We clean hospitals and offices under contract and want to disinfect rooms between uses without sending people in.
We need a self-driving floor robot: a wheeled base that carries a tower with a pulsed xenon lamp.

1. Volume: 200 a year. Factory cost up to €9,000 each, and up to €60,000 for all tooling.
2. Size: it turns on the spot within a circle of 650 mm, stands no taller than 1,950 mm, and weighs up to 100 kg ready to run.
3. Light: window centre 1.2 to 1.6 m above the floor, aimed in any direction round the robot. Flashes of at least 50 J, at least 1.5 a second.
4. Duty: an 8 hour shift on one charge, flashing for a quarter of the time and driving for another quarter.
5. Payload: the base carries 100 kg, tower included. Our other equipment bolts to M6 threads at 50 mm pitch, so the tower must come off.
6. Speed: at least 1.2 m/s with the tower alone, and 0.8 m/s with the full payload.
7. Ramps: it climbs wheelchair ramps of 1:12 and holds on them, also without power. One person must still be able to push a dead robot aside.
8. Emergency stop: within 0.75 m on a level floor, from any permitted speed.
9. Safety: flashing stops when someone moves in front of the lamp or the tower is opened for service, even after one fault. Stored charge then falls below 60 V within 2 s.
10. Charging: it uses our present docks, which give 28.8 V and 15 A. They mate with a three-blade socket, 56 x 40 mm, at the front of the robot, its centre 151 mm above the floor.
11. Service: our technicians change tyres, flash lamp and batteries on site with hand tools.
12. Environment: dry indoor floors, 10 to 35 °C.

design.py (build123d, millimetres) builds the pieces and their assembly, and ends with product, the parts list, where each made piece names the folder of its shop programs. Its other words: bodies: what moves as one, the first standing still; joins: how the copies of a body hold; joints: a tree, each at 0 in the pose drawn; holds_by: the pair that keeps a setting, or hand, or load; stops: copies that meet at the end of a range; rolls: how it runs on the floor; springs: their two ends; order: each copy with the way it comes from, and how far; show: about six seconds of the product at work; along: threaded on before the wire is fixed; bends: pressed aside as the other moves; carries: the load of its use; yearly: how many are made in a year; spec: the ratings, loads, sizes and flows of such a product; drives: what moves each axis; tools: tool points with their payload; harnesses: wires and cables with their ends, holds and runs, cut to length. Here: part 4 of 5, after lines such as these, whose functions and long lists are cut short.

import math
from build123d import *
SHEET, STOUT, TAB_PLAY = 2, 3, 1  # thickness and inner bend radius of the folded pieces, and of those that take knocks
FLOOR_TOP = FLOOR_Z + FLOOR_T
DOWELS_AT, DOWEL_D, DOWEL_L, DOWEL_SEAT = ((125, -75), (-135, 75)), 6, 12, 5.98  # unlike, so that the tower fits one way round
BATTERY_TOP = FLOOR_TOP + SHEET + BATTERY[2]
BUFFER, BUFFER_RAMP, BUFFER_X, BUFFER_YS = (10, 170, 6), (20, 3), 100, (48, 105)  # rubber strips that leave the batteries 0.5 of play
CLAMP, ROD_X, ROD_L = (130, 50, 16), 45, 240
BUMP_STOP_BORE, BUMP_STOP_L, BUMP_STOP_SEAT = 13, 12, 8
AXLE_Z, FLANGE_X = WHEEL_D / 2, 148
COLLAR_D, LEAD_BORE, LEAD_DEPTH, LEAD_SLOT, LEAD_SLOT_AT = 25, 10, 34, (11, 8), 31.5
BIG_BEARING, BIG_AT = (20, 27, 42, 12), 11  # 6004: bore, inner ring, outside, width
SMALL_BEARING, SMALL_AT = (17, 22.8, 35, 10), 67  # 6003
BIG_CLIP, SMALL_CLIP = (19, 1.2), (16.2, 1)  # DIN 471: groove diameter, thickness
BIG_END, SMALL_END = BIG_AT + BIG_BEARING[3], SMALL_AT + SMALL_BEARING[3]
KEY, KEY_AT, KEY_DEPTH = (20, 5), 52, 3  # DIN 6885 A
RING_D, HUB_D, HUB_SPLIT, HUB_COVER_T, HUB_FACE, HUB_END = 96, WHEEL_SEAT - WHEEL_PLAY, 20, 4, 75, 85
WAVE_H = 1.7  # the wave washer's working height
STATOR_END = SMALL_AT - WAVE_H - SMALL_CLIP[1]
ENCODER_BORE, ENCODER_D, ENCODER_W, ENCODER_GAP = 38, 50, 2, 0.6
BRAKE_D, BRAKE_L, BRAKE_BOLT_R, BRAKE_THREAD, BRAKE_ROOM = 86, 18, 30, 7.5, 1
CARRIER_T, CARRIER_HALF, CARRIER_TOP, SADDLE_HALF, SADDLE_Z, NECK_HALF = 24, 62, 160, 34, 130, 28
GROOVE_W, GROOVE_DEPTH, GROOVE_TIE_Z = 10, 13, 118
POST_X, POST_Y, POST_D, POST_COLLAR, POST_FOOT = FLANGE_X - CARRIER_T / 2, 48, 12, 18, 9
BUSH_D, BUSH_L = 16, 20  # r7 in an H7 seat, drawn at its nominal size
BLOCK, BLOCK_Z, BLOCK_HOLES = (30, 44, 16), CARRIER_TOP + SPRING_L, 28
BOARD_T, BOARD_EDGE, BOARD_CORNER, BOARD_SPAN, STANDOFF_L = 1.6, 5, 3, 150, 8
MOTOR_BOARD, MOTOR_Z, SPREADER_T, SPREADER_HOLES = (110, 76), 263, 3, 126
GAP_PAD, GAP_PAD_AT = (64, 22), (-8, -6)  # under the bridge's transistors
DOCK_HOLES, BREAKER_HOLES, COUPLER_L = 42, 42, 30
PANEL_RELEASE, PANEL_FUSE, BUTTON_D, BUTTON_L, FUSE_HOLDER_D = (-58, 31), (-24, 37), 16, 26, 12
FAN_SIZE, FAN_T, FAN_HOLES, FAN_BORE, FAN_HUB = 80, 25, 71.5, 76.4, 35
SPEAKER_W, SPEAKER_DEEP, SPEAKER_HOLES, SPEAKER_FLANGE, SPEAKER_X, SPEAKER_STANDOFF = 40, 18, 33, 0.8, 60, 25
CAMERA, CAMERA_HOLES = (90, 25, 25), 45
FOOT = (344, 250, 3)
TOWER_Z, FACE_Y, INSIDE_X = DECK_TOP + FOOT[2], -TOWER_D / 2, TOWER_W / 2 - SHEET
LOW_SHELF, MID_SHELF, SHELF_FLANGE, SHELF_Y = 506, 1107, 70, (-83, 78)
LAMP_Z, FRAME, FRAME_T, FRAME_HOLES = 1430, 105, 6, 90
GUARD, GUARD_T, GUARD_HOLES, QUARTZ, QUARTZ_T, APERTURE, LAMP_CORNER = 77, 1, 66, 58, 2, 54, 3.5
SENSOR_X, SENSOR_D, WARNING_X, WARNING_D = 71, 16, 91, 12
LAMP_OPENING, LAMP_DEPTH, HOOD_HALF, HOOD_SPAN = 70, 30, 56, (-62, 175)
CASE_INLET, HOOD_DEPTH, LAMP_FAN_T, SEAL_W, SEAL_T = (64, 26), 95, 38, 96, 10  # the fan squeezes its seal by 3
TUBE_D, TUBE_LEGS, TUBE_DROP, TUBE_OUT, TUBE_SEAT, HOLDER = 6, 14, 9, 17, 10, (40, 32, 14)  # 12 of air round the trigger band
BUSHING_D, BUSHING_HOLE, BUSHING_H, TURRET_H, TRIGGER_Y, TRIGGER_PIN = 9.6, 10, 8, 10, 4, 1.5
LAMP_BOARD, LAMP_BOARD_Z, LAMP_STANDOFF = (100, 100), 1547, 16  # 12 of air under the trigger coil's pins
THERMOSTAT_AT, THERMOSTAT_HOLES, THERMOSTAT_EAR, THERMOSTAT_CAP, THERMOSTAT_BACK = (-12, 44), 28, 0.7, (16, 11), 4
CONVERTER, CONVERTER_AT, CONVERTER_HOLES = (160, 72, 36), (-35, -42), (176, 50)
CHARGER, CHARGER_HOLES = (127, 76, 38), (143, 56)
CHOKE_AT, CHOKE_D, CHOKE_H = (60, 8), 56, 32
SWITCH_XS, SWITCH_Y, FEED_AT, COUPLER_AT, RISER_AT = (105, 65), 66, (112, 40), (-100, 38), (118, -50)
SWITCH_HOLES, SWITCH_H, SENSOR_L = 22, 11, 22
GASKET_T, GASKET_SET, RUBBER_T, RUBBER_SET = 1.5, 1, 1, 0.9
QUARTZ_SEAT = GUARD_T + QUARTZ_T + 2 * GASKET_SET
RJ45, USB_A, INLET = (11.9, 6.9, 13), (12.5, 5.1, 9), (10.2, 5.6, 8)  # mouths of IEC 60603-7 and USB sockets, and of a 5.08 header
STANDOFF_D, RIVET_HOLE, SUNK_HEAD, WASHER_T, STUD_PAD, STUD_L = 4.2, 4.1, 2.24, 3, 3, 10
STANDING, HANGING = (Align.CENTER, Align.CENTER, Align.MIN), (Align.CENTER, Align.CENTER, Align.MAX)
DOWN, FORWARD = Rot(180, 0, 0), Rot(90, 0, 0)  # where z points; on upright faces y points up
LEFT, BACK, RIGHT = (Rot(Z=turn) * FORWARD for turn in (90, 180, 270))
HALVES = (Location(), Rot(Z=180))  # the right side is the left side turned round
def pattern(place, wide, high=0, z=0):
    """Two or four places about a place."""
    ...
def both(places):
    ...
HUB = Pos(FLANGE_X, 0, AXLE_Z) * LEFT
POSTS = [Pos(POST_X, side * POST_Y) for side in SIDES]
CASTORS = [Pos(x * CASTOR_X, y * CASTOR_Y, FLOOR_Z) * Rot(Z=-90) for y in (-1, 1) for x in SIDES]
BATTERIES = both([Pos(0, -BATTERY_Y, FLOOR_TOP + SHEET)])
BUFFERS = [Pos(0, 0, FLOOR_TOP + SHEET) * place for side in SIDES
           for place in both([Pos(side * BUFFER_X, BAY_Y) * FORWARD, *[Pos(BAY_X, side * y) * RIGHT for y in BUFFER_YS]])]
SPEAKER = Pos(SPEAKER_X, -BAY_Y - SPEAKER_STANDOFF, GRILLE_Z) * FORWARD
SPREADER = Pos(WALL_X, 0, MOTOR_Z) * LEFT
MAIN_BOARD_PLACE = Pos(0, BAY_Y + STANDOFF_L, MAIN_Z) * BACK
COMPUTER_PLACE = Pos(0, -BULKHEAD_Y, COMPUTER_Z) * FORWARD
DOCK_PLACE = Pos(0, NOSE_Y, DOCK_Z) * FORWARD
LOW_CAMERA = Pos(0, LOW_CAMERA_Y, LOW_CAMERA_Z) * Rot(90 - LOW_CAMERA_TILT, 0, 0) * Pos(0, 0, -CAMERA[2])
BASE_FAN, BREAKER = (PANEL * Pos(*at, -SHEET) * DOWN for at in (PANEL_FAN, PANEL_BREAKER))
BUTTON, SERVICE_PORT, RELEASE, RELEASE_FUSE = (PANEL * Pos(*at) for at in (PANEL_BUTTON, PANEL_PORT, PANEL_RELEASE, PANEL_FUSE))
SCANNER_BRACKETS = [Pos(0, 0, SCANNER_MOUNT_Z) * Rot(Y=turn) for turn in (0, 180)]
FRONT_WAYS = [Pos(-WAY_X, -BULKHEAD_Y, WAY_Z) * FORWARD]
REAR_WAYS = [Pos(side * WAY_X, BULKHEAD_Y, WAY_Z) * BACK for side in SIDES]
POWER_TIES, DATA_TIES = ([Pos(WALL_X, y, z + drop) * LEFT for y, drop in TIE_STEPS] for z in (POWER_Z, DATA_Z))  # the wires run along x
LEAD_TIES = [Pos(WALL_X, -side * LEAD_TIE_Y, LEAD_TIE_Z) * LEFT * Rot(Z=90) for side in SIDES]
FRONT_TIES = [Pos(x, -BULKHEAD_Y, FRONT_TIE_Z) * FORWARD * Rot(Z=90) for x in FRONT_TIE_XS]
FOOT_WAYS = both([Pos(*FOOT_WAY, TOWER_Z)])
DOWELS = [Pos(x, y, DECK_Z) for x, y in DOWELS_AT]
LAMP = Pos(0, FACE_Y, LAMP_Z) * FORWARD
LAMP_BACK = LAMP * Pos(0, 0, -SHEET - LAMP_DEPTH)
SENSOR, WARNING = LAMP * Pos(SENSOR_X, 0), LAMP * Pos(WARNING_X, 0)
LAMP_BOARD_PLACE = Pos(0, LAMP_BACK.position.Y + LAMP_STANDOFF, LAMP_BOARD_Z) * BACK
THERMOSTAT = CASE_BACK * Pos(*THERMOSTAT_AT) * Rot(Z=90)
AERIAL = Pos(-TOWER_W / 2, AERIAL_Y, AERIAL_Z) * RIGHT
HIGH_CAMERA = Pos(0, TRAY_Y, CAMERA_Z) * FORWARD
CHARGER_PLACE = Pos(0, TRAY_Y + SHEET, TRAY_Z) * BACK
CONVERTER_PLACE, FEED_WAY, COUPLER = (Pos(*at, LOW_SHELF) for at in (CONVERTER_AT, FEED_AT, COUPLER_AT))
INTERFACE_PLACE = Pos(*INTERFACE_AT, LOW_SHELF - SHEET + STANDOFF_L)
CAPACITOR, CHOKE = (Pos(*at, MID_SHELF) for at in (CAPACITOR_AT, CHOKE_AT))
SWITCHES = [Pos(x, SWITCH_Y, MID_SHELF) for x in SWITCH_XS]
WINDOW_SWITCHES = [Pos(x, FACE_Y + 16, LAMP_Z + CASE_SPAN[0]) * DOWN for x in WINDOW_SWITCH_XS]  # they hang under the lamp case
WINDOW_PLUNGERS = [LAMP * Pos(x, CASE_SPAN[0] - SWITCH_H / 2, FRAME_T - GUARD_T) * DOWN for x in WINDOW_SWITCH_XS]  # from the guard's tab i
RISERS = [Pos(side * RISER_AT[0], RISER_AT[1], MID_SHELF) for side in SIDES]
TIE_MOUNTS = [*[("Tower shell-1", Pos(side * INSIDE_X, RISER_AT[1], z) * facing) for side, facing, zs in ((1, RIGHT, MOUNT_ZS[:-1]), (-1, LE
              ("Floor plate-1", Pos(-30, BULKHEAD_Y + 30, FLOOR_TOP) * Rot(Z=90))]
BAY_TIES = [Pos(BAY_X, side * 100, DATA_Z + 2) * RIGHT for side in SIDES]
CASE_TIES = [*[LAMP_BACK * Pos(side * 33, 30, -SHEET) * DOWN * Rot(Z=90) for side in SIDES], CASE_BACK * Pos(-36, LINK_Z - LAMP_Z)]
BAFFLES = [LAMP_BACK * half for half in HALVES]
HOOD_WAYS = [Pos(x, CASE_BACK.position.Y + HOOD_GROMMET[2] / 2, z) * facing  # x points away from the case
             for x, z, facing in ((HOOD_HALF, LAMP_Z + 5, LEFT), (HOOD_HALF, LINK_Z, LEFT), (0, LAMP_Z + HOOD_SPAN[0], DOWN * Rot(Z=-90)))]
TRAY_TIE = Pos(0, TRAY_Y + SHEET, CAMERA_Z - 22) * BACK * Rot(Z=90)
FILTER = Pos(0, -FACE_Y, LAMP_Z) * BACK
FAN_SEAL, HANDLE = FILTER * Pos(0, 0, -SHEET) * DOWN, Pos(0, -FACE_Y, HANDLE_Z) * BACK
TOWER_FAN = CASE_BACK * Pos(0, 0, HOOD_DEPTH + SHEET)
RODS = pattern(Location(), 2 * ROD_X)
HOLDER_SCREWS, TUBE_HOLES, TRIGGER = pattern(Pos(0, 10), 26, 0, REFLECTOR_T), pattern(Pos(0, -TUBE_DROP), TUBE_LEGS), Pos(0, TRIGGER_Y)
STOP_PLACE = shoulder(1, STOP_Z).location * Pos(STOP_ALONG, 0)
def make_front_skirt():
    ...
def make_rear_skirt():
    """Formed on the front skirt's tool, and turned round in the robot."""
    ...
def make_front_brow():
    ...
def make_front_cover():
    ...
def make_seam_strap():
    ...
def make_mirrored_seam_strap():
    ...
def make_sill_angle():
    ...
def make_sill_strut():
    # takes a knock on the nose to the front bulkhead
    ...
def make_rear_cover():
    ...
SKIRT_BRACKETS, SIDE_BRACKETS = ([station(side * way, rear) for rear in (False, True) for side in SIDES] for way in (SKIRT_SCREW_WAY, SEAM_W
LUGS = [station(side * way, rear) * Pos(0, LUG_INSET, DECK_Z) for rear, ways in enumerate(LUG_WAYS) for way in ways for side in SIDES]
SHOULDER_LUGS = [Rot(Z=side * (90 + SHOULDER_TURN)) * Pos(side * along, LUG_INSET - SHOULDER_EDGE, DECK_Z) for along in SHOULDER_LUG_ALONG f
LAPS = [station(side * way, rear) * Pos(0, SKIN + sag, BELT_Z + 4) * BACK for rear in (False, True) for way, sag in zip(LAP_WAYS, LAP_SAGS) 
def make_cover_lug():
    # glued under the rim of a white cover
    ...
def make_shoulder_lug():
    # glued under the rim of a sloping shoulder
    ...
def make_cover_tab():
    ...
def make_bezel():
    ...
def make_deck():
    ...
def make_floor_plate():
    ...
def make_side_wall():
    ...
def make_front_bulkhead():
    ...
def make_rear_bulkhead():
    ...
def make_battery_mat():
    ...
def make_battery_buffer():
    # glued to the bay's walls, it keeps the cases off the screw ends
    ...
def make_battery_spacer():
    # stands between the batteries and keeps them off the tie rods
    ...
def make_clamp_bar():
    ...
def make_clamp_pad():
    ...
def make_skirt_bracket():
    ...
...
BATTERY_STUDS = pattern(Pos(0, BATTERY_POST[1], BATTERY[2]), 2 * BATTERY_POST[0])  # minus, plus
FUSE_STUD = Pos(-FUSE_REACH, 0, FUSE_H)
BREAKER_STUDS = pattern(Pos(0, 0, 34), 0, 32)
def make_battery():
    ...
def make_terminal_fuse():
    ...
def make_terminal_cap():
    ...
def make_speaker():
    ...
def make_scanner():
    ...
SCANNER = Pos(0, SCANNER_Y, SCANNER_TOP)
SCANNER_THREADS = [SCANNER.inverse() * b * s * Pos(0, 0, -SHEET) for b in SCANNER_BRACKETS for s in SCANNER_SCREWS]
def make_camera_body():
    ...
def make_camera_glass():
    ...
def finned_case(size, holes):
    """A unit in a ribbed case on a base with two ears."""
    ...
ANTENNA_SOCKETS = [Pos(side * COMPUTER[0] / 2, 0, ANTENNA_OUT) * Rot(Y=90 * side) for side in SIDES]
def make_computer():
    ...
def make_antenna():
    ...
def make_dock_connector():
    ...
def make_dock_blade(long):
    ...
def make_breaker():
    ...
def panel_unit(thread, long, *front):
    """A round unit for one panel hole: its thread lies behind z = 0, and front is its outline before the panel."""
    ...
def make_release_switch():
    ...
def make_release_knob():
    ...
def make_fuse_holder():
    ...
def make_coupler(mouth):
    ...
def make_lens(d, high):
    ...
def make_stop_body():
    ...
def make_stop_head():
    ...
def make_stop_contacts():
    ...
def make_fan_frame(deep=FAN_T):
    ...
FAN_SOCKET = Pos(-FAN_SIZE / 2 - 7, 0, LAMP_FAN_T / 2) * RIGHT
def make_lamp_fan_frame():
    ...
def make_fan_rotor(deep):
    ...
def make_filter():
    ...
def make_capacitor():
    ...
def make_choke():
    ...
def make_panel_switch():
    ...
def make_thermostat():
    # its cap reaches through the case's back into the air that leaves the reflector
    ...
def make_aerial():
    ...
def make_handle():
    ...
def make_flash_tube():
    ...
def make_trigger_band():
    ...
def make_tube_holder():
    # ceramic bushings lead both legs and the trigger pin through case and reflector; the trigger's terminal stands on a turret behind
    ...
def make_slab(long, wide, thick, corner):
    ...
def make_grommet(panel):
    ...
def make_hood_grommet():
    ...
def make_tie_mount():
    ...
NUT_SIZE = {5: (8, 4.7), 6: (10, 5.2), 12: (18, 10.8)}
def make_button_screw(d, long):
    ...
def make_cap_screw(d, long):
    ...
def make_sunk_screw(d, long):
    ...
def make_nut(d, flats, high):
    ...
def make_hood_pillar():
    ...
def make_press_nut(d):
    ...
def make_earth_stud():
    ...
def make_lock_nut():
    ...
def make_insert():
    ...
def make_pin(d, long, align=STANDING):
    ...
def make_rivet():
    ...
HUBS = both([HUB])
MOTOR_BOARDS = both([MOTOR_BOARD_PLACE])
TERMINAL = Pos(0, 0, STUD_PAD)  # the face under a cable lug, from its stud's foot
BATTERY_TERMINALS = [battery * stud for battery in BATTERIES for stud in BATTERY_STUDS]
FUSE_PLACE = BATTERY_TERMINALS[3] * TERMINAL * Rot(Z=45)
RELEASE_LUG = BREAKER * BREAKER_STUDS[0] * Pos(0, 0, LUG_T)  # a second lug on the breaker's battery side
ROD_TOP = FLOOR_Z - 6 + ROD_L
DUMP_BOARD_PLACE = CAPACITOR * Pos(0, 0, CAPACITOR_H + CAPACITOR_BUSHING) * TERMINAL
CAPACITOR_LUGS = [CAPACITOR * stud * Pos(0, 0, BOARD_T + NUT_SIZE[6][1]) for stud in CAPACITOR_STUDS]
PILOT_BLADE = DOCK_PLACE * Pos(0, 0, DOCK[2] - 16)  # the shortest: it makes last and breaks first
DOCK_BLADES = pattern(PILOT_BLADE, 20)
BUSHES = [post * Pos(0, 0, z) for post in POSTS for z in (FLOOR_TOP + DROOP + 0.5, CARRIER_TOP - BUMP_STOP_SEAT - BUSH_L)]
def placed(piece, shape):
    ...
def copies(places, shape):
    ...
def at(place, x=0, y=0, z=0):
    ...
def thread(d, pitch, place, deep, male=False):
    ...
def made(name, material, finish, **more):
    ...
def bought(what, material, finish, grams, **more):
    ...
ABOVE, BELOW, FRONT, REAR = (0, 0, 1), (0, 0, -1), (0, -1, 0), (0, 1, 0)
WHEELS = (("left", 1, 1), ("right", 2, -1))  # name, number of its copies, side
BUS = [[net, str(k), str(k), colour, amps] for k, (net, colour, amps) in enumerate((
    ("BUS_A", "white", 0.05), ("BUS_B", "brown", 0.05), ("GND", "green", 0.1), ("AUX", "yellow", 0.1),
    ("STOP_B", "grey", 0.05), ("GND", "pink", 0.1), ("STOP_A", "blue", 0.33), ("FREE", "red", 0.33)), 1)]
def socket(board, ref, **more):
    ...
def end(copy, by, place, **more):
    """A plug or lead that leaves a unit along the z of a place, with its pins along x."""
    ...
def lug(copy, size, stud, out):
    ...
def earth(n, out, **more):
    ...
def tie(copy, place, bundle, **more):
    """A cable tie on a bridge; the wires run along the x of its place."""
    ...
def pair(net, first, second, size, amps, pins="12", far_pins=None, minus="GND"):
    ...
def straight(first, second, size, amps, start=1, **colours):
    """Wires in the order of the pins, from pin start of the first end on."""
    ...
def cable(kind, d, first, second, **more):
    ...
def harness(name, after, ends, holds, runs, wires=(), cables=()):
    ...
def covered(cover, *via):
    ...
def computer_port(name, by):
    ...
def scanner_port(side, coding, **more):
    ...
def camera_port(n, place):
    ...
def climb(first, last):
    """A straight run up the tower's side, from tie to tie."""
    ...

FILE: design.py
def foot_plug(out, **more):
    """One half of the plug pair that stands in the tower's foot."""
    return {"by": "Mini-Fit 2x4", "at": at(FOOT_WAYS[0], 15, 5, 62), "out": out, "row": REAR, **more}


def tower_wires(board, stud):
    return (pair("TOWER", board, "foot", "AWG16", 7, "63") + [["STOP_B", f"{board}.4", "foot.4", "AWG22 violet", 0.4], ["STOP_A", f"{board}.5", "foot.5", "AWG22 orange", 0.05],
                                                             ["PE", f"{stud}.1", "foot.8", "AWG16 green-yellow"]])


def mounts(bundle, *numbers):
    return {f"m{k}": tie(f"Tie mount-{n}", TIE_MOUNTS[n - 1][1] * Pos(0, 0, 5) * Rot(Z=90), bundle) for k, n in enumerate(numbers, 1)}


def wheel_harnesses(name, n, side):
    """The leads are threaded through the axle as the stator goes on, and tied to carrier and wall in turn; a loop takes up the suspension's travel."""
    hub, half, board = HUBS[n - 1], HALVES[n - 1], f"Motor board-{n}"
    on_carrier, in_chassis = {"after": f"@{name} motor"}, {"after": f"@{name} module"}
    halls = zip(("+5V", "GND", "HALL_U", "HALL_V", "HALL_W", "ENC_A", "ENC_B"), ("red", "black", "yellow", "green", "blue", "white", "grey"))
    return [
        harness(f"{name.title()} motor leads", f"Stator-{n}",
                {"motor": end(f"Stator-{n}", "lead", hub * Pos(0, 23, LEAD_SLOT_AT + 2) * FORWARD, pitch=1),
                 "phases": socket(board, "J3", fitted_in_place=True, after=board), "halls": socket(board, "J4", fitted_in_place=True, after=board)},
                {"groove": tie(f"Wheel carrier-{n}", hub * Pos(0, GROOVE_TIE_Z - AXLE_Z, GROOVE_DEPTH - CARRIER_T) * DOWN * Rot(Z=90), 5, **on_carrier),
                 "wall": tie(f"Side wall-{n}", half * LEAD_TIES[0], 5, **in_chassis)},
                [covered("braid", "motor", 124, at(hub, 0, 8, 33), at(hub, 0, 0, 24), at(hub, 0, 0, -6), at(hub, 0, 12, -17), "groove"),
                 ["groove", 100, at(half, 143, -3, 142), at(half, 152, -6, 156), at(half, 138, -10, 171), "wall", 28, "phases"], ["wall", 70, at(half, 140, 2, 208), at(half, 154, 8, 222), "halls"]],
                [[phase, f"motor.{k}", f"phases.{k}", f"AWG16 PTFE {colour}", 8] for k, (phase, colour) in enumerate(zip("UVW", ("yellow", "green", "blue")), 1)]
                + [[net, f"motor.{k + 3}", f"halls.{k}", f"AWG28 PTFE {colour}", 0.02] for k, (net, colour) in enumerate(halls, 1)]),
        harness(f"{name.title()} brake lead", f"Brake-{n}",
                {"brake": end(f"Brake-{n}", "lead", hub * Pos(0, BRAKE_D / 2, 6) * BACK, pitch=1.5), "board": socket(board, "J5", after=board)},
                {"wall": tie(f"Side wall-{n}", half * LEAD_TIES[1], 2.5, **in_chassis)},
                [covered("twisted", "brake", 125, at(half, 155, 2, 130), at(half, 166, 12, 155), at(half, 140, 14, 172), "wall", 75, at(half, 140, 18, 210), at(half, 156, 24, 224), "board")],
                pair("COIL", "brake", "board", "AWG26 PTFE", 0.33, minus="BRAKE"))]


MAIN, INTERFACE, HEAD = "Main board-1", "Interface board-1", "Lamp board-1"
LAST = {"after": "@scanner"}
RIGHT_POWER_TIES, RIGHT_DATA_TIES = ([HALVES[1] * place for place in row[::-1]] for row in (POWER_TIES, DATA_TIES))
CONVERTER_END, HOLDER_MIDDLE = CONVERTER_PLACE * Pos(CONVERTER[0] / 2, 0, 20), LAMP_BACK * Pos(0, 0, -SHEET - HOLDER[2] / 2)
CHARGER_END = CHARGER_PLACE * Pos(-CHARGER[0] / 2, 0, 20)
HARNESSES = [
    *[one for wheel in WHEELS for one in wheel_harnesses(*wheel)],
    harness("Battery link", "@clamp", {"a": lug("Battery-1", 6, BATTERY_TERMINALS[1], [0.4, 1, 0]), "b": lug("Battery-2", 6, BATTERY_TERMINALS[2], [0.4, -1, 0])}, {},
            [["a", 49, "b"]], [["+12V", "a.1", "b.1", "AWG12 silicone black", 25]]),
    harness("Battery", "Service port-1",  # its breaker lugs are tightened on the bench, its battery lugs last
            {"minus": {**lug("Battery-1", 6, BATTERY_TERMINALS[0], [-0.5, 1, 0]), **LAST}, "plus": {**lug("Terminal fuse-1", 6, FUSE_PLACE * FUSE_STUD, [-1, 0.3, 0]), **LAST},
             "board": socket(MAIN, "J1", after="@Port panel-1"),
             "line": lug("Breaker-1", 5, BREAKER * BREAKER_STUDS[0], [-0.5, 0, 1]), "load": lug("Breaker-1", 5, BREAKER * BREAKER_STUDS[1], [-1, 0, 0.3])},
            {"bay": tie("Side wall-2", HALVES[1] * BAY_TIES[1], 9, **LAST), "fork": {"at": [-45, 215, 245], "along": [0.5, 0, -1]}},
            [["minus", 135, [-105, 30, 298], "bay"], ["plus", 65, "bay"], covered("braid", "bay", 185, [-92, 149, 318], [-80, 195, 305], "fork"), ["fork", 105, "line"],
             ["fork", 90, [-28, 210, 200], "board"], ["load", 100, [-15, 218, 155], [-15, 208, 182], "board"]],
            [["GND", "minus.1", "board.1", "AWG12 silicone black", 25], ["BATTERY", "plus.1", "line.1", "AWG12 silicone red", 25], ["+24V", "load.1", "board.2", "AWG12 silicone red", 25]]),
    harness("Left power", "@Port panel-1",
            {"drive": socket(MAIN, "J3"), "charge": socket(MAIN, "J2", keyed="socket contacts", fitted_in_place=True), "pilot": socket(MAIN, "J14", fitted_in_place=True),
             "feed": socket(MAIN, "J7"), "motor": socket("Motor board-1", "J1"), "computer": computer_port("supply", "pluggable 5.08 2"),
             "dock": end("Dock connector-1", "lead", DOCK_PLACE * DOWN, pitch=6)},
            {"fork": {"at": [108, 205, 240], "along": [1, 0, 0.2]}, **{f"t{k}": tie("Side wall-1", place, 11) for k, place in enumerate(POWER_TIES, 1)},
             "split": {"at": [98, -198, 232], "along": [-1, 0, -0.3]}},
            [["drive", 43, "fork"], ["charge", 70, [80, 204, 212], "fork"], ["pilot", 100, [76, 200, 195], "fork"], ["feed", 50, [86, 198, 228], "fork"],
             covered("braid", "fork", 80, [131, 184, 244], "t1", 135, "t2"), ["t2", 110, [150, 30, 325], [168, 2, 302], "motor"],
             covered("braid", "t2", 125, "t3", 135, "t4", 83, [128, -182, 242], "split"), ["split", 70, [64, -182, 218], "computer"], ["split", 160, [50, -208, 190], [8, -210, 158], "dock"]],
            pair("LEFT>DRIVE", "drive", "motor", "AWG16 silicone", 8, "21") + pair("DOCK", "charge", "dock", "AWG12 silicone", 15, "21", "31")
            + [["PILOT", "pilot.1", "dock.2", "AWG22 orange", 0.06]] + pair("COMPUTER", "feed", "computer", "AWG20", 1.5)),
    harness("Right power", "@Port panel-1",  # the scanner's supply goes round the bay, and leaves the batteries free
            {"drive": socket(MAIN, "J4"), "aux": socket(MAIN, "J8"), "motor": socket("Motor board-2", "J1"), "scanner": scanner_port(1, "A-coded", **LAST)},
            {**{f"t{k}": tie("Side wall-2", place, 8 if k < 3 else 4) for k, place in enumerate(RIGHT_POWER_TIES, 1)}, "front": tie("Front bulkhead-1", FRONT_TIES[1], 4)},
            [covered("braid", "drive", 110, [-105, 198, 244], [-129, 180, 244], "t1", 135, "t2"), ["t2", 100, [-148, 35, 326], [-168, 14, 303], "motor"],
             ["aux", 195, [-45, 205, 266], [-105, 208, 250], [-130, 180, 246], "t1"],
             ["t2", 125, "t3", 135, "t4", 150, [-124, -184, 242], [-80, -172, 238], "front", 280, [-72, -170, 308], [-88, -149, 313], [-70, -95, 322], [-15, -78, 332], "scanner"]],
            pair("RIGHT>DRIVE", "drive", "motor", "AWG16 silicone", 8, "21"),
            [cable("2x0.34 cable", 4, "scanner", "aux", cores=[["AUX", "1", "1", "brown", 0.2], ["GND", "3", "2", "blue", 0.2]])]),
    harness("Left signals", "@Port panel-1",
            {"bus": socket(MAIN, "J5"), "loop": socket(MAIN, "J10"), "sound": socket(MAIN, "J15"), "motor": socket("Motor board-1", "J2"),
             "speaker": end("Speaker-1", "lead", SPEAKER * Pos(15, 0, -11) * LEFT, pitch=2),
             "stop": end("Stop button contacts-1", "ferrule", STOP_PLACE * Pos(0, 0, -43) * DOWN, pins={str(k): at(p) for k, p in enumerate(pattern(STOP_PLACE, 10, 16, -43), 1)})},
            {f"t{k}": tie("Side wall-1", place, 6) for k, place in enumerate(DATA_TIES, 1)},
            [["bus", 105, [95, 186, 228], [122, 184, 224], "t1", 135, "t2", 150, [150, 40, 312], [172, 24, 300], "motor"],
             covered("sleeve", "loop", 175, [80, 208, 262], [118, 210, 228], [132, 180, 222], "t1"), ["t1", 165, [150, 100, 235], [155, 70, 275], [160, 80, 303], "stop"],
             covered("twisted", "sound", 140, [60, 186, 232], [95, 184, 222], [122, 182, 222], "t1"), covered("twisted", "t2", 125, "t3", 135, "t4", 135, [124, -184, 236], [108, -180, 270], "speaker")],
            [[net, f"loop.{k}", f"stop.{k}", f"AWG22 {colour}", 0.9] for k, (net, colour) in enumerate(zip(("LOOP", "STOP_A", "AUX", "STOP_B"), ("yellow", "orange", "red", "violet")), 1)]
            + pair("SOUND_P", "sound", "speaker", "AWG24", 0.4, minus="SOUND_N"),
            [cable("8x0.14 twisted cable", 4.9, "bus", "motor", cores=BUS)]),
    harness("Right signals", "@Port panel-1",
            {"bus": socket(MAIN, "J6"), "net": socket(MAIN, "J13", out=BELOW), "motor": socket("Motor board-2", "J2"), "port": end("Service port-1", "RJ45", SERVICE_PORT * Pos(0, 0, -COUPLER_L) * DOWN),
             "computer": computer_port("main board", "RJ45"), "service": computer_port("service", "RJ45")},
            {"fork": {"at": [-122, 192, 190], "along": [-0.4, 0, 1]}, **{f"t{k}": tie("Side wall-2", place, 8) for k, place in enumerate(RIGHT_DATA_TIES, 1)},
             **mounts(3.6, len(TIE_MOUNTS)), "split": {"at": [-98, -194, 238], "along": [1, 0, 0.2]}},
            [["net", 140, [-80, 175, 132], [-108, 190, 150], "fork"], ["port", 120, [35, 180, 105], "m1", 165, [-95, 190, 115], "fork"],
             ["fork", 80, [-130, 176, 220], "t1", 135, "t2", 125, "t3", 135, "t4", 80, [-126, -182, 228], "split"],
             ["bus", 105, [-95, 186, 228], [-122, 184, 228], "t1"], ["t2", 120, [-148, 32, 308], [-170, 6, 298], "motor"], ["split", 57, "computer"], ["split", 90, [-58, -186, 243], "service"]],
            cables=[cable("8x0.14 twisted cable", 4.9, "bus", "motor", cores=BUS), cable("Cat6 slim patch cable", 3.6, "net", "computer"), cable("Cat6 slim patch cable", 3.6, "port", "service")]),
    harness("Base fan", "@Port panel-1", {"fan": end("Fan frame-1", "lead", BASE_FAN * Pos(0, -FAN_SIZE / 2, FAN_T - 2) * FORWARD, pitch=1.5), "board": socket(MAIN, "J11")}, {},
            [covered("twisted", "fan", 100, [-60, 215, 205], [-80, 190, 200], "board")], pair("AUX", "fan", "board", "AWG24", 0.1)),
    harness("Power button", "@Port panel-1", {"button": end("Power button-1", "lead", BUTTON * Pos(0, 0, -BUTTON_L) * DOWN, pitch=1.5), "board": socket(MAIN, "J12")}, {},
            [covered("sleeve", "button", 85, [60, 200, 164], "board")], straight("button", "board", "AWG26", 0.01, BUTTON="white", GND="black", LOGIC="orange", GREEN="green", RED="red")),
    harness("Brake release", "Service port-1",
            {"line": lug("Breaker-1", 5, RELEASE_LUG, [0.3, -0.5, -0.2]), "fuse": end("Fuse holder-1", "solder", RELEASE_FUSE * Pos(0, 0, -BUTTON_L) * DOWN, pitch=6),
             "switch": end("Release switch-1", "solder", RELEASE * Pos(0, 0, -BUTTON_L) * DOWN, pitch=3.5), "board": socket(MAIN, "J16", after="@Port panel-1")},
            {"fork": {"at": [44, 200, 205], "along": [-0.2, 0, 1]}},
            [["line", 90, [32, 188, 172], "fuse"], ["fuse", 47, "fork"], ["switch", 50, "fork"], covered("sleeve", "fork", 90, [26, 198, 256], "board")],
            [["BATTERY", "line.1", "fuse.2", "AWG12 silicone red", 0.7], ["RESERVE", "fuse.1", "board.5", "AWG22 red", 0.7]]
            + straight("switch", "board", "AWG22", 0.9, STOP="orange", LOOP="yellow", RESCUE="white", FREE="blue")),
    harness("Lower camera", "@Nose bracket-1", {"camera": camera_port(1, LOW_CAMERA), "computer": computer_port("lower camera", "USB-A")}, {},
            [["camera", 200, [-84, -234, 196], [-62, -214, 208], [-10, -205, 240], [18, -182, 236], "computer"]], cables=[cable("USB 3 cable", 3.6, "camera", "computer", amps=0.7)]),
    harness("Sensors", "@scanner",
            {"scanner": scanner_port(-1, "D-coded"), "net": computer_port("scanner", "RJ45"), "usb": computer_port("upper camera", "USB-A"),
             "tower": end("USB coupler-1", "USB-A", COUPLER * Pos(0, 0, -COUPLER_L) * DOWN, after="@tower")},
            {"wall": tie("Front bulkhead-1", FRONT_TIES[0], 6.5), "fork": {"at": [-84, -132, 324], "along": [0, 1, 0]}},
            [["net", 75, "wall"], ["usb", 80, "wall", 120, [-48, -170, 314], [-78, -162, 323], "fork", 110, [-50, -105, 328], "scanner"], ["fork", 250, [-78, -55, 326], [-75, -25, 360], [-92, 20, 420], "tower"]],
            cables=[cable("Cat6 slim patch cable", 3.6, "scanner", "net"), cable("USB 3 cable", 3.6, "usb", "tower", amps=0.7)]),
    harness("Tower feed", "@scanner", {"base": socket(MAIN, "J9"), "chassis": earth(1, [1, 0.3, 0]), "foot": foot_plug(BELOW, mates="Tower tail.foot", after="@tower")},
            {"fork": {"at": [72, 186, 318], "along": [1, -0.7, 0.2]}, "bay": tie("Side wall-1", BAY_TIES[0], 8)},
            [covered("braid", "base", 80, [48, 202, 292], "fork", 105, [89, 149, 319], "bay", 170, [104, 48, 318], [80, 27, 360], "foot"), ["chassis", 75, "fork"]],
            tower_wires("base", "chassis"), [cable("2x0.14 twisted cable", 3, "base", "foot", cores=BUS[:2])]),
    harness("Tower tail", "@Lamp case-1", {"foot": foot_plug(ABOVE, mates="Tower feed.foot"), "board": socket(INTERFACE, "J1"), "tower": earth(2, [-1, -0.3, 0.3])}, {},
            [covered("braid", "foot", 190, [110, 39, 505], [100, 44, 555], [68, 50, 556], "board"), ["foot", 170, [70, 38, 462], [42, 50, 410], "tower"]],
            tower_wires("board", "tower"), [cable("2x0.14 twisted cable", 3, "board", "foot", cores=BUS[:2])]),
    harness("Panel earth", "@tower", {"tower": earth(3, [0, -1, 0.3]), "panel": earth(5, [-1, -0.3, 0])}, {},
            [["tower", 320, [-45, 10, 385], [0, -40, 430], [-35, 30, 455], "panel"]], [["PE", "tower.1", "panel.1", "1.5 mm2 green-yellow"]]),
    harness("Converter", "@Lamp case-1", {"board": socket(INTERFACE, "J2"), "converter": end("Converter-1", "ferrule", CONVERTER_END * Pos(0, 12) * LEFT, pitch=7.6)}, {},
            [["board", 115, [76, 15, 556], [84, -18, 540], "converter"]], pair("FLASH", "board", "converter", "AWG16", 6.5)),
    harness("Riser", "@Lamp case-1",
            {"link": socket(INTERFACE, "J3"), "door": socket(INTERFACE, "J4"), "units": socket(INTERFACE, "J5"), "head": socket(HEAD, "J1"), "dump": socket("Dump board-1", "J3"),
             "converter": end("Converter-1", "ferrule", CONVERTER_END * Pos(0, -12) * LEFT, pitch=7.6),
             "charger": end("Charger-1", "Mini-Fit 2x1", CHARGER_END * RIGHT), "control": end("Charger-1", "Micro-Fit 2x2", CHARGER_END * Pos(0, 20) * RIGHT),
             **{f"switch{n}": end(f"Panel switch-{n}", "lead", place * Pos(0, -10, SWITCH_H / 2) * FORWARD, pitch=3) for n, place in enumerate(SWITCHES + WINDOW_SWITCHES, 1)},
             "fan": end("Lamp fan frame-1", "JST XH 2", TOWER_FAN * FAN_SOCKET, after="@hood"), "tower": earth(4, [0, -1, 0.3]), "lamp": earth(6, [0.3, 0, 1])},
            {**mounts(10, *range(1, 8)), "foot": {"at": [75, -10, 566], "along": [1, -0.6, 0.2]}, "doors": {"at": [110, 8, 1135], "along": [-0.3, 0.7, -0.6]},
             "window": {"at": [70, -40, 1350], "along": [-1, 0, 0]},
             "case": tie("Lamp case-1", CASE_TIES[2], 6)},
            [["link", 60, "foot"], ["door", 80, "foot"], ["units", 90, "foot"], ["foot", 105, "m1"], ["converter", 150, [115, -54, 545], "m1"],
             covered("braid", *climb(1, 4), 140, [127, -50, 1100], *climb(5, 7), 175, [125, -48, 1472], at(HOOD_WAYS[1]), "case"),
             ["case", 145, [18, -30, 1490], [24, 2, 1540], "head"], ["m7", 230, [135, -60, 1500], [95, -70, 1545], "lamp"], ["m1", 315, [128, 10, 560], [121, 38, 505], [124, 22, 400], "tower"],
             ["m5", 100, [120, -44, 1192], "charger"], ["m5", 125, [124, -44, 1210], "control"], ["m5", 105, [135, -28, 1176], "doors", 60, "switch1"], ["doors", 75, [85, 36, 1118], "switch2"],
             ["m6", 140, [125, -46, 1330], "window", 65, "switch3"], ["window", 112, [10, -36, 1352], "switch4"],
             covered("twisted", "m6", 225, [110, -40, 1285], [0, -22, 1268], [-30, -10, 1262], "dump"), covered("twisted", "m7", 185, [125, 0, 1435], [85, 58, 1430], "fan")],
            straight("link", "head", "AWG24", 0.15, HEAD="red", GND="black", DOOR_A="brown", FIRE="white", CLEAR_A="blue", DOOR_B="violet", WARN="orange", TEST="yellow",
                     CLEAR_B="grey", CLEAR="green")
            + straight("units", "control", "AWG24", 0.02, HELD="grey", CHARGE="yellow", READY="green", GND="black")
            + straight("units", "dump", "AWG24", 0.01, 5, HOLD="grey", GND="black") + straight("units", "fan", "AWG24", 0.3, 7, DOOR_B="violet", GND="black")
            + [[net, first, second, f"AWG24 {colour}", amps] for net, first, second, colour, amps in (
                ("STOP_A", "door.1", "switch1.1", "orange", 0.05), ("PANEL_A", "switch1.2", "switch3.1", "white", 0.05), ("DOOR_A", "door.2", "switch3.2", "brown", 0.05),
                ("STOP_B", "door.3", "switch2.1", "red", 0.4), ("PANEL_B", "switch2.2", "switch4.1", "grey", 0.4), ("DOOR_B", "door.4", "switch4.2", "violet", 0.4))]
            + pair("+48V", "converter", "charger", "AWG18", 3, minus="48V_RETURN") + [["PE", "lamp.1", "tower.1", "1.5 mm2 green-yellow"]]),
    harness("Upper camera", "@Lamp case-1",
            {"coupler": end("USB coupler-1", "USB-A", COUPLER * Pos(0, 0, SHEET)), "camera": camera_port(2, HIGH_CAMERA),
             "radio": socket(INTERFACE, "J6"), "antenna": end("Tower antenna-1", "lead", AERIAL * Pos(0, 0, -8) * DOWN)}, mounts(4.8, *range(8, 16)),
            [["coupler", 140, *climb(1, 4), 140, [-129, -50, 1102], *climb(5, 6), 115, [-120, -64, 1302], "camera"],
             ["radio", 185, [-50, -5, 570], [-120, -42, 575], "m1"], [*climb(6, 8), 145, [-122, -50, 1630], "antenna"]],
            cables=[cable("USB 3 cable", 3.6, "coupler", "camera", amps=0.7), cable("RG178 coax", 1.8, "radio", "antenna")]),
    harness("Pulse", "@Lamp case-1",
            {"charger": end("Charger-1", "lead", CHARGER_PLACE * Pos(45, CHARGER[1] / 2, 20) * BACK, pitch=8),
             "minus": lug("Capacitor-1", 6, CAPACITOR_LUGS[0], [-0.2, -1, 0.2]), "plus": lug("Capacitor-1", 6, CAPACITOR_LUGS[1], [0.2, -1, 0.2]),
             "start": end("Choke-1", "lead", CHOKE * Pos(-18, 0, CHOKE_H)), "finish": end("Choke-1", "lead", CHOKE * Pos(0, -18, CHOKE_H)),
             "tube": end("Tube holder-1", "ferrule", HOLDER_MIDDLE * Pos(0, -HOLDER[1] / 2) * FORWARD, pitch=TUBE_LEGS)},
            {"tray": tie("Power tray-1", TRAY_TIE, 6)},
            [["charger", 85, [-52, -25, 1258], "minus"], ["charger", 95, [-22, -25, 1256], "plus", 160, [-6, -14, 1238], [20, -14, 1200], "start"],
             ["minus", 120, [-50, -14, 1248], [-10, -48, 1268], "tray"], ["finish", 195, [45, -12, 1235], [4, -48, 1266], "tray"], covered("sleeve", "tray", 130, [0, -48, 1368], "tube")],
            [["HV", "charger.1", "plus.1", "AWG20 silicone 1000 V red", 0.2], ["HV_RETURN", "charger.2", "minus.1", "AWG20 silicone 1000 V black", 0.2],
             ["HV", "plus.1", "start.1", "AWG16 silicone 1000 V red", 15], ["HV", "finish.1", "tube.2", "AWG16 silicone 1000 V red", 15],
             ["HV_RETURN", "minus.1", "tube.1", "AWG16 silicone 1000 V black", 15]]),
    harness("Trigger", "@Lamp case-1",
            {"tube": end("Tube holder-1", "lead", HOLDER_MIDDLE * Pos(-HOLDER[0] / 2, 0) * RIGHT, pitch=8), "board": socket(HEAD, "J5")}, {"case": tie("Lamp case-1", CASE_TIES[1], 4)},
            [["tube", 38, "case", 145, [-32, -28, 1488], [-40, 4, 1548], "board"]], pair("HV", "tube", "board", "AWG20 silicone 1000 V", 0.01, "21", minus="HV_RETURN")),
    harness("Ignition", "@Lamp case-1",  # soldered into the board on the bench
            {"tube": end("Tube holder-1", "ferrule", HOLDER_MIDDLE * TRIGGER * Pos(0, 0, -HOLDER[2] / 2 - TURRET_H) * DOWN), "board": socket(HEAD, "J6")}, {},
            [["tube", 105, [-2, -6, 1470], "board"]], [["IGNITE", "tube.1", "board.1", "AWG22 silicone 15000 V white", 0.01]]),
    harness("Lamp head", "@Lamp case-1",
            {"sensor": end("Motion sensor-1", "lead", SENSOR * Pos(0, 0, -SENSOR_L) * DOWN, pitch=1.5), "lamp": end("Warning lamp-1", "lead", WARNING * Pos(0, 0, -SENSOR_L) * DOWN, pitch=2),
             "motion": socket(HEAD, "J2"), "warning": socket(HEAD, "J3")},
            {"fork": {"at": [63, -48, 1435], "along": [-1, 0, 0]}, "case": tie("Lamp case-1", CASE_TIES[0], 4)},
            [["sensor", 23, "fork"], covered("twisted", "lamp", 40, "fork"), covered("sleeve", "fork", 44, "case", 110, [32, -28, 1488], [40, -10, 1520], "motion"),
             covered("twisted", "case", 80, [30, -28, 1488], "warning")],
            straight("sensor", "motion", "AWG26", 0.06, HEAD="brown", GND="blue", DOOR_A="black", CLEAR_A="white", TEST="yellow", COOL="violet", CLEAR_B="grey")
            + pair("HEAD", "lamp", "warning", "AWG26", 0.02, minus="WARN")),

    harness("Thermostat", "@Lamp case-1", {"disc": end("Thermostat-1", "lead", THERMOSTAT * Pos(0, 0, THERMOSTAT_BACK), pitch=4), "board": socket(HEAD, "J4")}, {},
            [covered("twisted", "disc", 70, [20, -16, 1486], "board")], pair("DOOR_B", "disc", "board", "AWG24 PTFE", 0.06, minus="COOL")),
]

if __name__ == "__main__":
    assembly = Compound(children=[
        Location() * make_floor_plate(),  # Floor plate-1
        *copies(HALVES, make_side_wall()),  # Side wall
        Location() * make_front_bulkhead(),  # Front bulkhead-1
        Location() * make_rear_bulkhead(),  # Rear bulkhead-1
        Location() * make_deck(),  # Deck-1
        *copies(SKIRT_BRACKETS, make_skirt_bracket()),  # Skirt bracket
        *copies(SIDE_BRACKETS[::2], make_side_bracket()),  # Side bracket
        *copies(SIDE_BRACKETS[1::2], make_mirrored_side_bracket()),  # Mirrored side bracket
        Location() * make_front_skirt(),  # Front skirt-1
        Rot(Z=180) * make_rear_skirt(),  # Rear skirt-1
        Location() * make_front_cover(),  # Front cover-1
        Location() * make_front_brow(),  # Front brow-1
        Location() * make_seam_strap(),  # Seam strap-1
        Location() * make_mirrored_seam_strap(),  # Mirrored seam strap-1
        Location() * make_sill_angle(),  # Sill angle-1
        Location() * make_sill_strut(),  # Sill strut-1
        Location() * make_rear_cover(),  # Rear cover-1
        *copies(LUGS, make_cover_lug()),  # Cover lug
        *copies(SHOULDER_LUGS, make_shoulder_lug()),  # Shoulder lug
        *copies(LAPS, make_cover_tab()),  # Cover tab
        Location() * make_bezel(),  # Bezel-1
        Location() * make_nose_bracket(),  # Nose bracket-1
        Location() * make_port_panel(),  # Port panel-1
        *copies(CASTORS, make_castor_plate()),  # Castor plate
        *copies(CASTORS, make_castor_fork()),  # Castor fork
        *copies([castor * CASTOR_AXLE for castor in CASTORS], make_castor_wheel()),  # Castor wheel
        *copies(HUBS, make_wheel_carrier()),  # Wheel carrier
        *copies(both(BUSHES), ring(POST_D, BUSH_D, BUSH_L, 0.4)),  # Bush
        *copies(both([post * Pos(0, 0, FLOOR_TOP) for post in POSTS]), make_guide_post()),  # Guide post
        *copies(both([post * Pos(0, 0, CARRIER_TOP - BUMP_STOP_SEAT) for post in POSTS]), make_bump_stop()),  # Bump stop
        *copies(both([post * Pos(0, 0, CARRIER_TOP) for post in POSTS]), make_spring()),  # Spring
        *copies(both([post * Pos(0, 0, BLOCK_Z) for post in POSTS]), make_stop_block()),  # Stop block
        *copies(HUBS, make_axle()),  # Axle
        *copies(both([HUB * Pos(0, SMALL_BEARING[0] / 2 - KEY_DEPTH, KEY_AT) * BACK * Rot(Z=90)]), make_key()),  # Key
        *copies(HUBS, make_stator()),  # Stator
        *copies(HUBS, make_magnet_ring()),  # Magnet ring
        *copies(HUBS, make_hub_shell()),  # Hub shell
        *copies(HUBS, make_hub_cover()),  # Hub cover
        *copies(HUBS, make_wheel_rim()),  # Wheel rim
        *copies(HUBS, make_tyre()),  # Tyre
        *copies(both([HUB * Pos(0, 0, BIG_AT)]), make_inner_ring(*BIG_BEARING)),  # Big bearing inner
        *copies(both([HUB * Pos(0, 0, BIG_AT)]), make_outer_ring(*BIG_BEARING)),  # Big bearing outer
        *copies(both([HUB * Pos(0, 0, SMALL_AT)]), make_inner_ring(*SMALL_BEARING)),  # Small bearing inner
        *copies(both([HUB * Pos(0, 0, SMALL_AT)]), make_outer_ring(*SMALL_BEARING)),  # Small bearing outer
        *copies(both([HUB * Pos(0, 0, BIG_END)]), make_circlip(*BIG_CLIP)),  # Big circlip
        *copies(both([HUB * Pos(0, 0, STATOR_END)]), make_circlip(*SMALL_CLIP)),  # Small circlip
        *copies(both([HUB * Pos(0, 0, BIG_END)]), make_bore_circlip()),  # Bore circlip
        *copies(both([HUB * Pos(0, 0, HUB_END)]), make_end_cap()),  # End cap
        *copies(both([HUB * Pos(0, 0, SMALL_AT - WAVE_H)]), make_wave_washer()),  # Wave washer
        *copies(both([HUB * Pos(0, 0, RING_SEAT_END - ENCODER_W)]), ring(ENCODER_BORE, ENCODER_D, ENCODER_W, 0.3)),  # Encoder ring
        *copies(HUBS, make_encoder_reader()),  # Encoder reader
        *copies(HUBS, make_brake()),  # Brake
        *copies(HUBS, make_brake_disc()),  # Brake disc
        *copies(both([SPREADER]), make_heat_spreader()),  # Heat spreader
        *copies(both([SPREADER * Pos(*GAP_PAD_AT, SPREADER_T)]), make_slab(*GAP_PAD, STANDOFF_L - SPREADER_T, 1)),  # Thermal pad
        *copies(MOTOR_BOARDS, make_motor_board()),  # Motor board
        MAIN_BOARD_PLACE * make_main_board(),  # Main board-1
        Pos(0, 0, FLOOR_TOP) * make_battery_mat(),  # Battery mat-1
        *copies(BATTERIES, make_battery()),  # Battery
        *copies(BUFFERS, make_battery_buffer()),  # Battery buffer
        Pos(0, BUFFER[0] / 2, FLOOR_TOP + SHEET + BUFFER[1] / 2) * FORWARD * make_battery_spacer(),  # Battery spacer-1
        FUSE_PLACE * make_terminal_fuse(),  # Terminal fuse-1
        *placed("Terminal cap", make_terminal_cap()),  # Terminal cap
        Pos(0, 0, BATTERY_TOP) * make_clamp_pad(),  # Clamp pad-1
        Pos(0, 0, BATTERY_TOP + SHEET) * make_clamp_bar(),  # Clamp bar-1
        *copies([rod * Pos(0, 0, ROD_TOP) for rod in RODS], make_pin(6, ROD_L, HANGING)),  # Tie rod
        COMPUTER_PLACE * make_computer(),  # Computer-1
        SPEAKER * make_speaker(),  # Speaker-1
        *copies([COMPUTER_PLACE * socket for socket in ANTENNA_SOCKETS], make_antenna()),  # Antenna
        SCANNER * make_scanner(),  # Laser scanner-1
        *copies(SCANNER_BRACKETS, make_scanner_bracket()),  # Scanner bracket
        Location() * make_scanner_shield(),  # Scanner shield-1
        *copies([LOW_CAMERA, HIGH_CAMERA], make_camera_body()),  # Depth camera
        *copies([LOW_CAMERA, HIGH_CAMERA], make_camera_glass()),  # Camera glass
        DOCK_PLACE * make_dock_connector(),  # Dock connector-1
        *copies(DOCK_BLADES, make_dock_blade(13)),  # Dock blade
        PILOT_BLADE * make_dock_blade(8),  # Pilot blade-1
        BREAKER * make_breaker(),  # Breaker-1
        BUTTON * panel_unit(BUTTON_D, BUTTON_L, (9, 0), (9, 1), (8.5, 1.5), (6, 1.5), (6, 2.5), (5.5, 3), (0, 3)),  # Power button-1
        SERVICE_PORT * make_coupler(RJ45),  # Service port-1
        RELEASE * make_release_switch(),  # Release switch-1
        RELEASE * make_release_knob(),  # Release knob-1
        RELEASE_FUSE * make_fuse_holder(),  # Fuse holder-1
        STOP_PLACE * ring(22, 29, RUBBER_T),  # Stop button gasket-1
        STOP_PLACE * make_stop_body(),  # Stop button body-1
        STOP_PLACE * make_stop_head(),  # Stop button head-1
        STOP_PLACE * make_stop_contacts(),  # Stop button contacts-1
        BASE_FAN * make_fan_frame(),  # Fan frame-1
        BASE_FAN * make_fan_rotor(FAN_T),  # Fan rotor-1
        TOWER_FAN * make_lamp_fan_frame(),  # Lamp fan frame-1
        TOWER_FAN * make_fan_rotor(LAMP_FAN_T),  # Lamp fan rotor-1
        *copies([*FRONT_WAYS, *REAR_WAYS, FEED_WAY, *RISERS], make_grommet(SHEET)),  # Grommet
        *copies(FOOT_WAYS, make_grommet(FOOT[2])),  # Foot grommet
        *copies(DOWELS, make_pin(DOWEL_D, DOWEL_L)),  # Dowel
        Location() * make_foot_plate(),  # Foot plate-1
        Location() * make_tower_shell(),  # Tower shell-1
        Location() * make_lower_shelf(),  # Lower shelf-1
        Location() * make_middle_shelf(),  # Middle shelf-1
        Location() * make_top_cap(),  # Top cap-1
        Location() * make_service_panel(),  # Service panel-1
        Location() * make_power_tray(),  # Power tray-1
        LAMP * make_lamp_frame(),  # Lamp frame-1
        LAMP * Pos(0, 0, FRAME_T - GUARD_T) * make_lamp_guard(),  # Lamp guard-1
        *copies([LAMP * Pos(0, 0, FRAME_T - depth) for depth in (QUARTZ_SEAT, GUARD_T + GASKET_T)], make_window_gasket()),  # Window gasket
        LAMP * Pos(0, 0, FRAME_T - QUARTZ_SEAT + GASKET_SET) * make_slab(QUARTZ, QUARTZ, QUARTZ_T, LAMP_CORNER),  # Quartz window-1
        LAMP_BACK * make_reflector(),  # Reflector-1
        *copies(BAFFLES, make_lamp_baffle()),  # Lamp baffle
        Location() * make_lamp_case(),  # Lamp case-1
        Location() * make_lamp_hood(),  # Lamp hood-1
        *copies(HOOD_WAYS, make_hood_grommet()),  # Hood grommet
        THERMOSTAT * make_thermostat(),  # Thermostat-1
        AERIAL * make_aerial(),  # Tower antenna-1
        LAMP_BACK * make_flash_tube(),  # Flash tube-1
        LAMP_BACK * make_trigger_band(),  # Trigger band-1
        LAMP_BACK * Pos(0, 0, -SHEET) * make_tube_holder(),  # Tube holder-1
        LAMP_BOARD_PLACE * make_lamp_board(),  # Lamp board-1
        SENSOR * panel_unit(SENSOR_D, SENSOR_L, (12, 0), (12, 2), (11, 3), (0, 3)),  # Motion sensor-1
        SENSOR * Pos(0, 0, 3) * make_lens(19, 12),  # Motion sensor lens-1
        WARNING * panel_unit(WARNING_D, SENSOR_L, (7.5, 0), (7.5, 3), (6.5, 6), (4, 8.5), (0, 9.5)),  # Warning lamp-1
        INTERFACE_PLACE * make_interface_board(),  # Interface board-1
        CONVERTER_PLACE * finned_case(CONVERTER, CONVERTER_HOLES),  # Converter-1
        COUPLER * make_coupler(USB_A),  # USB coupler-1
        CHARGER_PLACE * finned_case(CHARGER, CHARGER_HOLES),  # Charger-1
        CAPACITOR * make_capacitor(),  # Capacitor-1
        DUMP_BOARD_PLACE * make_dump_board(),  # Dump board-1
        CAPACITOR * make_capacitor_shroud(),  # Capacitor shroud-1
        CHOKE * make_choke(),  # Choke-1
        *copies(SWITCHES + WINDOW_SWITCHES, make_panel_switch()),  # Panel switch
        *copies([Pos(x, -FACE_Y - SHEET, MID_SHELF + SWITCH_H / 2) * FORWARD for x in SWITCH_XS] + WINDOW_PLUNGERS, make_pin(6, 16)),  # Switch plunger
        FILTER * make_filter(),  # Fan filter-1
        FAN_SEAL * make_fan_seal(),  # Fan seal-1
        HANDLE * make_handle(),  # Panel handle-1
        *copies([place for _, place in TIE_MOUNTS], make_tie_mount()),  # Tie mount
        *placed("Press nut M3", make_press_nut(3)),  # Press nut M3
        *placed("Press nut M4", make_press_nut(4)),  # Press nut M4
        *placed("Press nut M5", make_press_nut(5)),  # Press nut M5
        *placed("Press nut M6", make_press_nut(6)),  # Press nut M6
        *placed("Standoff", ring(3, STANDOFF_D, STANDOFF_L)),  # Standoff
        *placed("Standoff M3x25", ring(3, STANDOFF_D, SPEAKER_STANDOFF)),  # Standoff M3x25
        *placed("Standoff M3x16", ring(3, STANDOFF_D, LAMP_STANDOFF)),  # Standoff M3x16
        *placed("Insert", make_insert()),  # Insert
        *placed("Button screw M3x5", make_button_screw(3, 5)),  # Button screw M3x5
        *placed("Button screw M3x6", make_button_screw(3, 6)),  # Button screw M3x6
        *placed("Button screw M4x6", make_button_screw(4, 6)),  # Button screw M4x6
        *placed("Button screw M4x8", make_button_screw(4, 8)),  # Button screw M4x8
        *placed("Button screw M4x10", make_button_screw(4, 10)),  # Button screw M4x10
        *placed("Button screw M4x16", make_button_screw(4, 16)),  # Button screw M4x16
        *placed("Button screw M5x8", make_button_screw(5, 8)),  # Button screw M5x8
        *placed("Button screw M6x12", make_button_screw(6, 12)),  # Button screw M6x12
        *placed("Button screw M6x30", make_button_screw(6, 30)),  # Button screw M6x30
        *placed("Skirt screw", make_button_screw(4, 10)),  # Skirt screw
        *placed("Rubber washer", ring(4.2, 9, RUBBER_T)),  # Rubber washer
        *placed("Fan screw", make_button_screw(4.8, 13)),  # Fan screw
        *placed("Cap screw M2.5x10", make_cap_screw(2.5, 10)),  # Cap screw M2.5x10
        *placed("Cap screw M3x16", make_cap_screw(3, 16)),  # Cap screw M3x16
        *placed("Cap screw M4x25", make_cap_screw(4, 25)),  # Cap screw M4x25
        *placed("Cap screw M5x25", make_cap_screw(5, 25)),  # Cap screw M5x25
        *placed("Cap screw M5x35", make_cap_screw(5, 35)),  # Cap screw M5x35
        *placed("Countersunk screw M4x12", make_sunk_screw(4, 12)),  # Countersunk screw M4x12
        *placed("Countersunk screw M5x12", make_sunk_screw(5, 12)),  # Countersunk screw M5x12
        *placed("Large washer", ring(6.4, 17, WASHER_T)),  # Large washer
        *placed("Nut M5", make_nut(5, *NUT_SIZE[5])),  # Nut M5
        *placed("Nut M6", make_nut(6, *NUT_SIZE[6])),  # Nut M6
        *placed("Lock nut M6", make_lock_nut()),  # Lock nut M6
        *placed("Earth stud", make_earth_stud()),  # Earth stud
        *placed("Nut M12", make_nut(12, *NUT_SIZE[12])),  # Nut M12
        *placed("Panel nut M12", make_nut(12, 15, 3)),  # Panel nut M12
        *placed("Panel nut M16", make_nut(16, 19, 3)),  # Panel nut M16
        *placed("Panel nut M22", make_nut(22, 26, 4)),  # Panel nut M22
        *placed("Lamp pillar", make_nut(4, 7, LAMP_DEPTH)),  # Lamp pillar
        *placed("Hood pillar", make_hood_pillar()),  # Hood pillar
        *placed("Rivet", make_rivet()),  # Rivet
    ])

STEEL, SHEET_ALU, PLATE_ALU = "mild steel S235", "aluminium 5052-H32", "aluminium 6061-T6"
TOWER_GREY, SKIRT_GREY, COVER_WHITE = "#5f6173 paint", "#4e505c plastic", "#eef0f4 plastic"
CASTOR = "heavy-duty swivel castor, top plate 60 x 60, 50 x 20 polyurethane, 100 kg"
MOTOR = "frameless outer-rotor motor 96 x 34, 24 V, 6 N m, 9 N m peak, Hall sensors and magnetic encoder of 16384 steps"
BRAKE = "thin spring-applied brake 5 N m, 24 V 8 W, 86 x 18, hollow, with leads"
DEPTH_CAMERA = "stereo depth camera 90 x 25 x 25, USB-C, 5 V 3.5 W"
DOCK_SOCKET = "blind-mate charging connector 3 blades, 30 V 25 A, with leads"
STOP_BUTTON = "emergency stop button 22 mm, low 32 mm head, twist release, 2 NC"
FAN = "axial fan with brushless motor 80 x 80 x 25, 24 V 2.4 W, 64 m3/h"
LAMP_FAN = "axial fan with brushless motor 80 x 80 x 38, 24 V 7 W, 100 m3/h, 150 Pa, with socket"
MOTION_SENSOR = "passive infrared motion sensor M16, 24 V 0.4 W, two channels whose relay contacts open on motion, test input"
RELEASE_SWITCH = "selector switch 16 mm, two latched positions, 1 NO and 1 NC, 24 V 3 A"
FLASH_TUBE = "xenon flash lamp, quartz U tube with trigger band, 600 V, 60 J"
PANEL_SWITCH = "door interlock plunger switch, 24 V 3 A, with leads"
FOUR, STRAPS = (1, 2, 3, 4), ["Seam strap-1", "Mirrored seam strap-1"]
BAY_WALLS = {FRONT: "Rear bulkhead-1", REAR: "Front bulkhead-1", (-1, 0, 0): "Side wall-1", (1, 0, 0): "Side wall-2"}  # by the way that each faces

product = {
    "name": "SmartGuardUV disinfection robot",
    "yearly": 200,
    "pieces": {
        **{k: v for name in ("Floor plate", "Side wall", "Front bulkhead", "Rear bulkhead", "Skirt bracket", "Side bracket", "Mirrored side bracket", "Nose bracket",
                              "Scanner bracket", "Clamp bar", "Sill angle", "Sill strut")
           for k, v in made(name, STEEL, "zinc steel").items()},
        **{k: v for name in ("Heat spreader", "Lower shelf", "Middle shelf", "Power tray", "Lamp case", "Lamp hood") for k, v in made(name, SHEET_ALU, "aluminium").items()},
        **{k: v for name in ("Tower shell", "Top cap", "Service panel") for k, v in made(name, SHEET_ALU, TOWER_GREY).items()},
        **{k: v for name in ("Main board", "Motor board", "Interface board", "Lamp board", "Dump board") for k, v in made(name, "FR4", "green").items()},
        **made("Port panel", STEEL, "black paint"),
        **made("Scanner shield", SHEET_ALU, "#eef0f4 paint"),
        **made("Deck", PLATE_ALU, "#8f8f9a paint"),
        **made("Foot plate", SHEET_ALU, "#82828e paint"),
        **made("Front skirt", "ABS", SKIRT_GREY),
        **made("Rear skirt", "ABS", SKIRT_GREY),
        **made("Front cover", "ABS", COVER_WHITE),
        **made("Front brow", "ABS", COVER_WHITE),
        **made("Rear cover", "ABS", COVER_WHITE),
        **made("Cover lug", "ABS", COVER_WHITE),
        **made("Shoulder lug", "ABS", COVER_WHITE),
        **made("Cover tab", "ABS", COVER_WHITE),
        **made("Seam strap", "PA12", COVER_WHITE),
        **made("Mirrored seam strap", "PA12", COVER_WHITE),
        **made("Bezel", "PA12", "#64687c plastic"),
        **made("Wheel carrier", PLATE_ALU, "aluminium"),
        **made("Stop block", PLATE_ALU, "aluminium"),
        **made("Guide post", "stainless steel 420", "stainless steel"),
        **made("Spring", "spring steel", "blackened steel"),
        **made("Axle", "steel C45", "blackened steel"),
        **made("Hub shell", PLATE_ALU, "aluminium"),
        **made("Hub cover", PLATE_ALU, "aluminium"),
        **made("Wheel rim", PLATE_ALU, "aluminium"),
        **made("Tyre", "TPU", "black rubber"),
        **made("Battery mat", "rubber EPDM", "black rubber"),
        **made("Battery buffer", "rubber EPDM", "black rubber"),
        **made("Battery spacer", "rubber EPDM", "black rubber"),
        **made("Clamp pad", "rubber EPDM", "black rubber"),
        **made("Lamp frame", PLATE_ALU, "#e6e6ee paint"),
        **made("Window gasket", "foam", "white rubber"),
        **made("Lamp baffle", "silicone", "white rubber"),
        **made("Lamp guard", "stainless steel 304", "stainless steel"),
        **made("Reflector", "aluminium 1050-H14", "polished aluminium"),
        **made("Capacitor shroud", "PC", "clear"),
        **made("Fan seal", "foam", "black rubber"),
        "Castor plate": bought(CASTOR, "zinc steel", "zinc steel", 86),
        "Castor fork": bought(CASTOR, "zinc steel", "zinc steel", 115),
        "Castor wheel": bought(CASTOR, "rubber", "dark grey plastic", 32),
        "Bush": bought("sintered bronze bush 12 x 16 x 20", "sintered bronze SINT-A50, oil-soaked", "bronze", 11.6),
        "Bump stop": bought("cellular polyurethane bump stop 13 x 16 x 12, 40 N at 4 mm", "polyurethane foam", "yellow rubber", 0.4),
        "Key": bought("parallel key DIN6885 A 5 x 5 x 20, steel C45", "steel C45", "bright steel", 3.7),
        "Stator": bought(MOTOR, "electrical steel and copper", "copper", 900),
        "Magnet ring": bought(MOTOR, "steel and NdFeB", "bright steel", 440),
        "Big bearing inner": {"bought": "BEARING 6004"},  # both sizes are sealed and have C3 play, for their tight seats
        "Big bearing outer": {"bought": "BEARING 6004"},
        "Small bearing inner": {"bought": "BEARING 6003"},
        "Small bearing outer": {"bought": "BEARING 6003"},
        "Big circlip": bought("shaft circlip DIN 471 20 x 1.2, groove 19 x 1.3", "spring steel", "blackened steel", 1.3, flexible=True),
        "Small circlip": bought("shaft circlip DIN 471 17 x 1, groove 16.2 x 1.1", "spring steel", "blackened steel", 0.8, flexible=True),
        "Bore circlip": bought("bore circlip DIN 472 42 x 1.75, groove 44.5 x 1.85", "spring steel", "blackened steel", 5.4, flexible=True),
        "End cap": bought("sealing end cap 28 x 4, NBR", "rubber NBR", "black rubber", 3),
        "Wave washer": bought("wave spring washer 17.4 x 22.4 x 0.4, 60 N", "spring steel", "bright steel", 0.5, flexible=True),
        "Encoder ring": bought(MOTOR, "stainless steel", "blackened steel", 12),
        "Encoder reader": bought(MOTOR, "FR4", "green plastic", 5),
        "Brake": bought(BRAKE, "steel and copper", "zinc steel", 430, threads=[thread(4, 0.7, place, BRAKE_THREAD) for place in BRAKE_THREADS]),
        "Brake disc": bought(BRAKE, "steel with friction linings", "blackened steel", 25),
        "Thermal pad": bought("thermal gap pad 6 mm, 3 W/mK, self-adhesive", "silicone", "light blue plastic", 18),  # drawn squeezed to 5
        "Battery": bought("sealed lead-acid battery 12 V 55 Ah, group 22NF, M6 studs, with handle", "lead in ABS", "black plastic", 17700,
                          threads=[thread(6, 1, stud * TERMINAL, STUD_L, True) for stud in BATTERY_STUDS]),
        "Terminal fuse": bought("battery terminal fuse 30 A 58 V, slow, on its holder, M6 stud", "ceramic and copper", "black plastic", 40,
                                threads=[thread(6, 1, FUSE_STUD * TERMINAL, STUD_L, True)]),
        "Terminal cap": bought("insulating push-on cap for M6 terminals", "PVC", "red plastic", 1),
        "Speaker": bought("full-range loudspeaker 40 x 40 x 18, 8 ohm, 3 W, with leads", "zinc steel and ferrite", "black paint", 44),
        "Tie rod": {"bought": f"ROD M6x{ROD_L}"},
        "Computer": bought("fanless computer 24 V 35 W, 3 Ethernet, 2 USB 3, Wi-Fi", "aluminium", "black paint", 950,
                           threads=[thread(6.35, 0.706, socket, 8, True) for socket in ANTENNA_SOCKETS]),
        "Antenna": bought("Wi-Fi stub antenna, SMA", "ABS", "black plastic", 9, threads=[thread(6.35, 0.706, Location(), 8)]),
        "Laser scanner": bought("2D laser scanner 25 m, 15 Hz, 24 V 4 W, Ethernet", "aluminium and PC", "black plastic", 250,
                                threads=[thread(3, 0.5, place, -6) for place in SCANNER_THREADS]),
        "Depth camera": bought(DEPTH_CAMERA, "aluminium", "aluminium", 66, threads=[thread(3, 0.5, place, 5) for place in pattern(Location(), CAMERA_HOLES)]),
        "Camera glass": bought(DEPTH_CAMERA, "glass", "black plastic", 6),
        "Dock connector": bought(DOCK_SOCKET, "PA6", "black plastic", 70, threads=[thread(4, 0.7, place, 8) for place in pattern(Location(), DOCK_HOLES)]),
